**Kick-off memo: reusable centrifuge bottle for the 250 ml rotors**

Laboratories that spin cells and precipitates in our 250 ml rotors need a wide-mouth, screw-cap bottle that they can wash, steam and use again. We expect to sell 20,000 a year. The works cost should stay under €4 a set, with tooling written off over three years.

**The rotor, which we can't change**
- Cavity: 61.8 mm bore, 100 mm deep, flat floor with an 11 mm corner radius. Its wall and floor can bear load.
- Room above the cavity: 62 mm across, up to 145 mm from the cavity floor.
- Top speed 14,400 rpm, about 34,000 x g at the outermost point. Cavities lean 25 degrees, mouths inward. The centre of the cavity's floor runs 122 mm from the axis.

**What the bottle must do**
- Hold a 225 ml charge of up to 1.2 g/ml with the closure on, at full rotor speed.
- Show the liquid level and the pellet from outside.
- Have a mouth at least 30 mm wide, for spatulas and pouring.
- Weigh no more than 95 g empty.
- Lose no drop in two minutes upside down with 14 kPa inside.

**Handling**
- Closes by hand in three turns or fewer, with no more than 3 N m.
- Once unscrewed, no further step of opening takes more than 5 N.

**Environment**
- Water, alcohols, dilute acids and bases, and bleach.
- Steam at 121 °C for 20 minutes, opened, as our customers already do it.
- Freezer storage at -40 °C.

Please come back with a layout, a way to make each piece at this volume, and a plain list of anything that falls short or needs a spin test.

# The design

**A shell, not a pressure vessel**

At 34,000 x g the acceleration is about 334,000 m/s². Liquid of 1.2 g/ml, only as deep as the cavity is wide, presses with up to 1,200 × 334,000 × 0.06 = 24 MPa. It is somewhat less in truth, because the acceleration falls toward the axis.

A free-standing bottle is the first option. With polypropylene yielding near 25 MPa, the thin-wall formula asks for 24 × 30 / 25 = 29 mm of wall, which is the whole radius. So the bottle is a thin shell that leans on the rotor. Its body is 61.5 mm across in the 61.8 mm bore. The wall stretches by 0.3 / 61.5 = 0.5 % before the cavity takes over.

The heel has the cavity's 11 mm radius. The straight wall ends at about 95 mm and the shoulder's corner is drawn at 97 mm, so the 100 mm cavity backs all of the cylinder.

**How wide a neck the rotor allows**

A straight-sided pot with a full-width mouth would be easiest to scrape out. But thread, play, wall and rim make the cap 12 mm wider than the neck, so that cap would be 73.5 mm across, against 62 mm of room. A 44 mm neck takes a 56 mm cap and leaves a 35 mm mouth. A cone at 27 degrees joins it to the body.

A lifting knob on the cap is tempting, but 20 mm of knob would bring the closed height of 128 mm to 148 mm, above the limit. The cap stays flat and is gripped by its ribs.

**Material the user can see through and steam**

High-density polyethylene softens too close to 121 °C. Polycarbonate is clearer, but repeated steam and alkaline liquids attack it. Natural medical polypropylene bears the steam and the listed chemicals, and without pigment it is translucent. The bottle is of the copolymer, because the homopolymer turns brittle above freezer temperature.

The wall is 2.5 mm. One more millimetre would add about 20 g and take the set past 95 g.

**Keeping the seal from being scuffed**

A seal in the cap's ceiling saves a piece, but it turns on the lip under load at every closing. A ring around a stopper, squeezed in the bore, avoids that, but it drags on the way out: about 120 N of squeeze at a friction of 0.5 is 60 N, against the 5 N allowed.

I use a separate plug with an O-ring under its flange, sealing on the flat lip. The cap slides on the plug, and the plug stands still because silicone grips better than polypropylene slides. The seated plug also keeps the sample off the cap.

**A squeeze that doesn't depend on the user's hand**

The ring is a stock 35 x 2 in silicone. Its groove is 1.55 mm deep, so the squeeze is 0.45 / 2 = 22 %. The groove is 2.4 mm wide and about 80 % full once shut. Outside it a land about 1.1 mm wide meets the lip and ends the travel. More torque loads the land and not the ring, and no gap is left for the ring to be driven into. The land stands over the neck's wall, so its load goes straight down.

The plug has 0.25 mm of play a side in the mouth. The groove starts at 36.5 mm and the lip's flat at 36 mm, so the ring stays on the flat when the plug sits to one side.

**Thread: few turns, and no other stop**

The thread is 46 x 3, one start, right hand, with a buttress form, over 7.5 mm of neck. That gives 2.5 turns; a 2 mm pitch over the same length would need 3.75. The lead angle is 3 / (π × 45), or 1.2 degrees, so it locks by friction.

The cap's thread runs 1 mm past the neck's, and its rim stays more than 3 mm clear of the shoulder. Only the plug's landing can stop the cap. Squeezing the ring takes the last 0.45 / 3 × 360 = 54 degrees.

**What the spin does to the closure**

Cap, plug and ring weigh about 27 g. The lip is 122 mm up the leaning cavity, so it runs 122 − 122 × sin 25° = 70 mm from the axis. There the acceleration is 159,000 m/s², and they weigh 4.3 kN. Of this, 4.3 × sin 25° = 1.8 kN presses them onto the lip. I estimate that the liquid lifts the plug with 540 N, so the land stays shut for as long as the neck under it holds. Even without that lift, the land's 142 mm² bears about 13 MPa, against a yield near 25 MPa.

The plug's floor is 3 mm thick, and a bar across its hollow props it against the cap. The bar is also the finger grip.

I estimate 2.4 MPa at the outer side of the mouth. That would hoop the neck to 2.4 × 20.75 / 2.5 = 20 MPa, close to yield. Above the thread, therefore, a plain pocket in the cap surrounds the neck with about 0.3 mm a side and catches it as it swells.

The other part of the closure's weight, 3.9 kN, pushes sideways on the neck. This is the weak spot, and the check returns to it.

**Making it at 20,000 a year**

Over three years, each €10,000 of tooling costs €0.17 a bottle. Injection blow moulding gives a thicker neck and no seam, but it needs a preform mould as well as a blow mould. The cost aim favours extrusion blow moulding, with one two-part mould.

It asks for an even wall, soft corners, a coarse thread and a base pushed up by 1 mm, so that the bottle stands on a ring. A parison of about 30 mm gives a blow-up ratio of 2. The blown lip isn't accurate enough to seal on, so a lathe faces it and bores the mouth. The mould turns it inward, to make it wide enough for the seal.

The cap is injection moulded in polypropylene with 30 % glass, for a stiff ceiling and thread. Stripping it off a plain core would stretch it by 1 / 22.25 = 4.5 %, too much for this material, so the core unscrews while the ribs hold the cap in the cavity. The plug is injection moulded in unfilled polypropylene, which gives enough to strip off its slightly undercut groove. The O-ring is bought.

**Assembly**

Press the ring into the plug's groove, where a stretch of nearly 4 % and a leaning inner wall keep it. Set the plug in the mouth and screw the cap down hand-tight.

**Check against the brief**

*Fit.* Cavity: met as drawn, with 0.15 mm a side. Blown bodies commonly vary by more, so the moulder must prove the diameter or the body be drawn smaller; each lot must be gauged. Room above: met, at 56 mm across and 128 mm high.

*Charge.* Volume met: 258 ml to the plug; full speed is judged below. Mouth: met, 35 mm. Seeing the contents: to be tested with a small pellet, because the unpigmented wall is milky.

*Mass.* Met, about 82 g: bottle 61 cm³ × 0.9 = 55 g, cap 19 × 1.13 = 21 g, plug 6 × 0.9 = 5 g, and the ring.

*Full speed.* Missed, because this rotor carries only wall and base. I estimate 50 MPa in the free neck, twice its yield. Scaled to 10,000 x g it is 15 MPa, so above about that speed the cap must be carried too, and this rotor can't be changed to do it. The shoulder's cone, which the cavity's wall doesn't touch, doesn't bear full speed by itself either, and a spin test must find its limit. The plug's 540 N also needs a spin test. Before release the bottle must get a support that passes the load of shoulder, neck and cap to the cavity, within the 95 g and with room for the 225 ml. The model doesn't have this support yet. Its strength and cost have to be worked out, and the whole set spun at full speed with that charge.

*Leak.* To be tested. The pressure lifts the plug with 0.014 × 1,150 = 16 N, against an estimated 120 N of ring squeeze.

*Closing.* Turns: met, 2.5. Torque: the ring should be fully squeezed at 1.2 N m and the cap hand-tight at 2.5 N m; to be tested. Pulling the plug: estimated at 2 N without suction, to be tested. Missed after cooling: air that cools by 15 °C once shut in holds the plug with 0.005 × 1,150 = 6 N, against the 5 N allowed. The plug needs a way to let air in first, which isn't drawn yet.

*Environment.* Steam and the listed chemicals: met by the materials, with the cap fully off, since a closed bottle collapses as it cools. Freezer: to be tested, with a cold drop of the whole set. Reuse: no life is shown; fit, seal and strength have to be checked again after repeated washing, steaming and spinning.

*Cost.* Not costed, so the €4 isn't shown; pieces, lathe work and tooling have to be priced before release. The cost aim decides the blowing process.

*Trade-offs I accept.* The bottle must be at least 80 % full at top speed, or the wall may collapse. It must not be filled past 225 ml either: at 250 ml I estimate that the stress in the plug's floor rises from about 3 to 14 MPa. Both limits stay open until the blow mould puts a line for each on the bottle; the model has none. The blow mould leaves a pinch seam about 47 mm long, which crosses the standing ring. Aromatic and halogenated solvents attack the plastic.

design.py (build123d, millimetres) builds the pieces and their assembly, and ends with product, the parts list, where each made piece names the folder of its shop programs. Its other words: bodies: what moves as one, the first standing still; joints: a tree, each at 0 in the pose drawn; after: joints that move first; lifts_off: kept on by its weight, or free to be pulled out; stops: copies that meet at the end of a range; order: each copy with the way it comes from, and how far; show: about six seconds of the product at work; comes_out: pulls right out; yearly: how many are made in a year; spec: the ratings, loads, sizes and flows of such a product; fills: oil, gas, sand, potting or vacuum in a vessel, not drawn.

FILE: design.py
from math import cos, radians, tan

from build123d import *


PP = "PP medical"  # the bottle is of the copolymer, PPCO
FILLED_PP = "PP-GF30"  # glass fill
PLAY = 0.25  # a side, between mouldings
DRAFT = 0.5
EDGE_R = 0.5

# Bottle
BODY_D = 61.5  # slides in the 61.8 cavity of a 250 ml rotor
HEIGHT = 122
WALL = 2.5  # even, from a programmed parison; an injection-blown bottle has a thicker neck and no base seam
HEEL_R = 11
FOOT_D = 34  # inner edge of the standing ring
PUSH_UP = 1  # so that it stands on a ring
SHOULDER_Z = 97
SHOULDER_ANGLE = 27
SHOULDER_R = 3  # the least that blows out
NECK_D = 44
NECK_R = 1
NECK_Z = SHOULDER_Z + (BODY_D - NECK_D) / 2 * tan(radians(SHOULDER_ANGLE))

# The lip turns inward, so that it is wide enough for the seal; it is faced and bored after blowing
MOUTH_D = 35
LIP_T = 2
LEAD_IN = 0.5
LIP_BREAK = 0.2  # outer edge

# Buttress thread: one start, right hand, its root on the neck
THREAD_D = 46  # the cap's is larger by the play; both are drawn at one size
PITCH = 3
TURNS = 2.5
THREAD_TOP = HEIGHT - 5  # the lip stands on a plain wall, which the cap's pocket hoops
THREAD_FOOT = THREAD_TOP - TURNS * PITCH
THREAD_DEPTH = (THREAD_D - NECK_D) / 2
THREAD_SPARE = 1  # the cap's thread runs on past the neck's, so that the plug's landing ends the travel

# O-ring 35 x 2, silicone of 60 Shore A, in a face groove of the plug that the lip shuts
RING_BORE = 35  # stretched 4 % in its groove
CORD = 2
GLAND = 1.55  # depth of the groove: 22 % squeeze once the plug has landed
GROOVE_W = 2.4  # 80 % full
GROOVE_D = MOUTH_D + 2 * (LEAD_IN + PLAY)  # inner edge: over the flat of the lip wherever the plug sits
DOVETAIL = 10  # the inner wall leans in and keeps the stretched ring
GROOVE_R = 0.25
SQUEEZE = CORD - GLAND

# Plug
FLANGE_D = 43.5  # passes the crests of the cap's thread
FLANGE_T = 3.6
PLUG_D = MOUTH_D - 2 * PLAY
PLUG_WALL = 2.5
PLUG_FLOOR = 3  # bears the sample in an angle rotor
FLOOR_R = 1.2
PLUG_REACH = 5  # into the mouth
PLUG_TAPER = 3
BAR_T = 1.8  # finger bar

# Cap
CAP_H = 24
CAP_TOP = 2.4
CAP_Z = HEIGHT + FLANGE_T + CAP_TOP - CAP_H
SKIRT_D = 52
RIM_D = 56
RIM_H = 2.3
RIM_SLOPE = 30
RIBS = 24
RIB_H = 1.5
RIB_CREST = 2.4
RIB_FLANK = 35
RIB_ROOT_R = 1
RIB_TOP_R = 2.5


def round_corners(sketch, *corners):
    """Rounds each corner, given as (x, y, radius)."""
    for x, y, radius in corners:
        fillet(sketch.vertices().sort_by_distance((x, y))[0], radius)


def bottle_blank():
    """The bottle's outside without its thread."""
    body, neck, foot = BODY_D / 2, NECK_D / 2, FOOT_D / 2
    with BuildPart() as blank:
        with BuildSketch(Plane.XZ) as half:
            with BuildLine():
                Polyline((foot, 0), (body, 0), (body, SHOULDER_Z), (neck, NECK_Z), (neck, HEIGHT), (0, HEIGHT), (0, PUSH_UP))
                TangentArc((0, PUSH_UP), (foot, 0), tangent=(1, 0))
            make_face()
            round_corners(half, (foot, 0, HEEL_R), (body, 0, HEEL_R), (body, SHOULDER_Z, SHOULDER_R), (neck, NECK_Z, NECK_R))
        revolve()
    return blank.part


def neck_thread():
    """The thread, plain at its major diameter, with a lead-in at each end; the blown wall is a little hollow behind it."""
    with BuildPart() as thread:
        with BuildSketch(Plane.XZ):
            Polygon((NECK_D / 2, THREAD_FOOT - THREAD_DEPTH), (THREAD_D / 2, THREAD_FOOT),
                    (THREAD_D / 2, THREAD_TOP), (NECK_D / 2, THREAD_TOP + THREAD_DEPTH), align=None)
        revolve()
    return thread.part


def make_bottle():
    """z = 0 is the standing ring."""
    with BuildPart() as bottle:
        add(bottle_blank())
        offset(amount=-WALL, openings=bottle.faces().sort_by(Axis.Z)[-1])
        add(neck_thread())
        # Lip, with the mouth and its lead-in
        mouth, wall, under = MOUTH_D / 2, NECK_D / 2 - WALL, HEIGHT - LIP_T
        with BuildSketch(Plane.XZ):
            Polygon((mouth, under), (wall, under), (wall, HEIGHT), (mouth + LEAD_IN, HEIGHT), (mouth, HEIGHT - LEAD_IN), align=None)
        revolve()
        fillet(bottle.edges().sort_by_distance((wall, 0, under)).filter_by(GeomType.CIRCLE)[0], NECK_R)
        chamfer(bottle.edges().group_by(Axis.Z)[-1].sort_by(SortBy.LENGTH)[-1], LIP_BREAK)
    return bottle.part


def make_plug():
    """A conical cup under a flange; z = 0 is the face that lands on the lip, outside the O-ring's groove."""
    flange, cone, lean = FLANGE_D / 2, PLUG_D / 2, tan(radians(DRAFT))
    inner, outer = GROOVE_D / 2, GROOVE_D / 2 + GROOVE_W
    root, tip = inner - GLAND * tan(radians(DOVETAIL)), cone - PLUG_REACH * tan(radians(PLUG_TAPER))
    with BuildPart() as plug:
        with BuildSketch(Plane.XZ) as half:
            Polygon((0, -PLUG_REACH), (tip, -PLUG_REACH), (cone, 0), (inner, 0), (root, GLAND), (outer, GLAND), (outer, 0),
                    (flange - FLANGE_T * lean, 0), (flange, FLANGE_T), (0, FLANGE_T), align=None)
            round_corners(half, (tip, -PLUG_REACH, PLUG_WALL), (cone, 0, GROOVE_R), (inner, 0, GROOVE_R), (root, GLAND, GROOVE_R), (outer, GLAND, GROOVE_R))
        revolve()
        # Two finger hollows; the bar between them props the floor against the cap
        with BuildSketch(Plane.XY.offset(FLANGE_T)) as hollows:
            Circle(cone - PLUG_WALL)
            Rectangle(PLUG_D, BAR_T, mode=Mode.SUBTRACT)
            fillet(hollows.vertices().filter_by(lambda corner: abs(corner.Y) < BAR_T), PLUG_WALL)
        extrude(amount=PLUG_FLOOR - PLUG_REACH - FLANGE_T, taper=2 * DRAFT, mode=Mode.SUBTRACT)
        fillet(plug.edges(Select.LAST).group_by(Axis.Z)[0], FLOOR_R)
    return plug.part


def make_cap():
    """z = 0 is the underside of the rim."""
    skirt, rim, lean = SKIRT_D / 2, RIM_D / 2, tan(radians(DRAFT))
    thread, pocket = THREAD_D / 2, NECK_D / 2 + PLAY
    foot, top, ceiling = THREAD_FOOT - CAP_Z, THREAD_TOP + THREAD_SPARE - CAP_Z, CAP_H - CAP_TOP
    with BuildPart() as cap:
        # Skirt with its grip ribs
        with BuildSketch(Plane.XY.offset(RIM_H - EDGE_R)) as grip:
            Circle(skirt)
            with PolarLocations(skirt, RIBS):
                Trapezoid(RIB_CREST + 4 * RIB_H * tan(radians(RIB_FLANK)), 2 * RIB_H, 90 - RIB_FLANK, rotation=-90)
            fillet(grip.vertices().group_by(SortBy.DISTANCE)[0], RIB_ROOT_R)
            fillet(grip.vertices().group_by(SortBy.DISTANCE)[-1], EDGE_R)
        extrude(amount=CAP_H)
        draft(cap.faces().filter_by(Axis.Z, reverse=True), Plane.XY.offset(RIM_H), DRAFT)
        # Rounded tops of the ribs
        with BuildSketch(Plane.XZ) as envelope:
            Polygon((0, 0), (rim, 0), (skirt + RIB_H, CAP_H), (0, CAP_H), align=None)
            round_corners(envelope, (rim, CAP_H, RIB_TOP_R))
        revolve(mode=Mode.INTERSECT)
        # Rim with its sloping ledge
        with BuildSketch(Plane.XZ) as ledge:
            Polygon((0, 0), (rim, 0), (rim - RIM_H * lean, RIM_H), (0, RIM_H + rim * tan(radians(RIM_SLOPE))), align=None)
            round_corners(ledge, (rim, RIM_H, EDGE_R))
        revolve()
        # Lead-in, thread, and the pocket that surrounds the flange and the top of the neck
        with BuildSketch(Plane.XZ) as bore:
            Polygon((0, 0), (thread + 2 * PLAY + EDGE_R, 0), (thread + 2 * PLAY, EDGE_R), (thread + PLAY, foot - PLAY), (thread, foot),
                    (thread, top), (pocket + (ceiling - top) * lean, top + THREAD_DEPTH), (pocket, ceiling), (0, ceiling), align=None)
            round_corners(bore, (pocket, ceiling, EDGE_R))
        revolve(mode=Mode.SUBTRACT)
    return cap.part


def make_o_ring():
    """As stretched into the plug's groove, before it is squeezed."""
    with BuildPart() as ring:
        Torus(GROOVE_D / 2 - GLAND / 2 * tan(radians(DOVETAIL)) + CORD / 2 / cos(radians(DOVETAIL)), CORD / 2)
    return ring.part


if __name__ == "__main__":
    assembly = Compound(children=[
        Location((0, 0, 0)) * make_bottle(),  # Bottle-1
        Location((0, 0, HEIGHT + GLAND / 2)) * make_o_ring(),  # O-ring-1
        Location((0, 0, HEIGHT)) * make_plug(),  # Plug-1
        Location((0, 0, CAP_Z)) * make_cap(),  # Cap-1
    ])

NECK_THREAD = {"male": True, "d": THREAD_D, "pitch": PITCH, "from": [0, 0, THREAD_FOOT], "to": [0, 0, THREAD_TOP]}
CAP_THREAD = {"male": False, "d": THREAD_D, "pitch": PITCH, "from": [0, 0, THREAD_FOOT - CAP_Z], "to": [0, 0, THREAD_TOP + THREAD_SPARE - CAP_Z]}

CAP_LIFT = 36
PLUG_LIFT = 9
# The cap's travel in degrees: the plug leaves the lip, the O-ring is slack, the thread lets go, the cap is out of the plug's way
LANDED = 6  # the give of neck and thread
SLACK, FREE, CLEAR = LANDED + 360 * SQUEEZE / PITCH, 360 * TURNS, 360 * CAP_LIFT / PITCH
RING_TORQUE, TORQUE = 1200, 2500  # N mm: the O-ring fully squeezed, and hand-tight
UP, LIP = [0, 0, 1], [0, 0, HEIGHT]
BY_CAP = {"joint": "cap", "grip": "Cap-1", "at": [SKIRT_D / 2 + RIB_H, 0, CAP_Z + CAP_H / 2], "hold": "Bottle-1",
          "by": [["Cap-1", "Bottle-1"], ["Cap-1", "Plug-1"], "squeeze of the O-ring"], "source": "worked"}
OFF = CAP_LIFT - TURNS * PITCH  # the straight lift once the thread has let go
BY_LIFT = {"mate": "bottle neck", "grip": "Cap-1", "at": BY_CAP["at"], "hold": "Bottle-1", "by": ["weight"], "source": "worked"}
BY_PLUG = {"joint": "plug", "grip": "Plug-1", "at": [FLANGE_D / 2, 0, HEIGHT + FLANGE_T / 2], "hold": "Bottle-1", "source": "worked"}

product = {
    "name": "Screw-cap centrifuge bottle, 250 ml",
    "yearly": 20000,
    "pieces": {
        "Bottle": {"folder": "bottle", "material": PP, "finish": "frosted clear plastic", "threads": [NECK_THREAD]},  # milky
        "Cap": {"folder": "cap", "material": FILLED_PP, "finish": "#9a9a9e plastic", "threads": [CAP_THREAD]},
        "Plug": {"folder": "plug", "material": PP, "finish": "white plastic"},
        "O-ring": {"bought": f"ORING {RING_BORE}x{CORD}", "material": "silicone", "finish": "red rubber"},
    },
    "bodies": {"bottle": ["Bottle-1"], "cap": ["Cap-1"], "plug": ["Plug-1", "O-ring-1"]},
    "joints": [
        {"name": "cap", "type": "screw", "on": "bottle", "moves": "cap", "at": LIP, "axis": UP, "pitch": PITCH,
         "range": [0, CLEAR], "comes_out": True},
        {"name": "plug", "type": "slide", "on": "bottle", "moves": "plug", "at": LIP, "axis": UP,
         "range": [0, PLUG_LIFT], "after": {"cap": CLEAR}, "comes_out": True, "lifts_off": True},  # also free to turn
    ],
    "stops": [{"joint": "cap", "at": 0, "between": ["Cap-1", "Plug-1"]}, {"joint": "plug", "at": 0, "between": ["Plug-1", "Bottle-1"]}],
    "order": [
        {"put": ["Bottle-1"]},
        {"group": "stopper", "steps": [{"put": ["Plug-1"]}, {"put": ["O-ring-1"], "from": [0, 0, -1], "travel": PLUG_LIFT}]},
        {"put": ["@stopper"], "from": UP, "travel": PLUG_LIFT},
        {"put": ["Cap-1"], "from": UP, "travel": CAP_LIFT},
    ],
    "show": [
        {"move": {"cap": FREE}, "seconds": 1.4}, {"move": {"cap": CLEAR}, "seconds": 0.8}, {"move": {"plug": PLUG_LIFT}, "seconds": 0.8},
        {"move": {"plug": 0}, "seconds": 0.8}, {"move": {"cap": FREE}, "seconds": 0.8}, {"move": {"cap": 0}, "seconds": 1.4},
    ],
    "fills": [{"in": "Bottle-1", "of": "water", "litres": 0.225}],  # the rated fill; any sample to 1.2 g/ml
    "spec": {
        "size": [BODY_D, BODY_D, CAP_Z + CAP_H],
        "mates": [],  # neither the neck nor the rotor's cavity has a standard size
        "wetted": ["Bottle-1", "Plug-1", "O-ring-1"],
        "meets": ["water", "ethanol", "bleach", "autoclave"],  # steamed with the cap off
        "range_c": [-40, 121],
        "rcf": 33847,  # only in a rotor that carries wall and base, and above some 10,000 g the cap as well
        "rpm": 14400,
        "loads": [
            {"in": "Bottle-1", "bar": 0.14},  # leak test
            {"joint": "cap", "newton_metres": TORQUE / 1000},  # hand torque
            {"on": "Plug-1", "newtons": 540, "way": UP, "at": [0, PLUG_D / 3, HEIGHT - PLUG_REACH]},  # the rated fill at full speed in a 25 degree rotor
        ],
        "flows": [{"of": "water", "bar": 0.14, "in": [0, 0, SHOULDER_Z], "out": [BODY_D / 2, 0, CAP_Z], "open": {"cap": CLEAR, "plug": PLUG_LIFT}, "shut": {"cap": 0, "plug": 0}}],
        "acts": [
            {"act": "screw cap open", **BY_CAP, "from": 0, "to": FREE, "curve": [[0, TORQUE / 2], [LANDED, 0.8 * RING_TORQUE], [SLACK, 20], [FREE, 10]]},
            {"act": "lift cap off", **BY_LIFT, "from": 0, "to": OFF, "curve": [[0, 0.2], [OFF, 0.2]]},
            {"act": "pull plug", **BY_PLUG, "from": SQUEEZE, "to": PLUG_LIFT, "by": [["O-ring-1", "Bottle-1"], "adhesion"],
             "curve": [[SQUEEZE, 2], [2 * SQUEEZE, 0.05], [PLUG_LIFT, 0.05]], "source": "estimated"},
            {"act": "set plug in", **BY_PLUG, "from": PLUG_LIFT, "to": SQUEEZE, "by": [["O-ring-1", "Bottle-1"]],
             "curve": [[PLUG_LIFT, -0.05], [SQUEEZE, -0.05]]},
            {"act": "set cap on", **BY_LIFT, "from": OFF, "to": 0, "curve": [[OFF, -0.2], [0, -0.2]]},
            {"act": "screw cap close", **BY_CAP, "from": FREE, "to": 0, "curve": [[FREE, 10], [SLACK, 20], [LANDED, RING_TORQUE], [0, TORQUE]]},
            {"act": "lift", "mate": "rotor cavity", "from": 0, "to": 100, "grip": "Cap-1", "at": BY_CAP["at"], "by": ["weight"],
             "curve": [[0, 3], [100, 3]], "source": "worked"},  # filled
        ],
    },
}
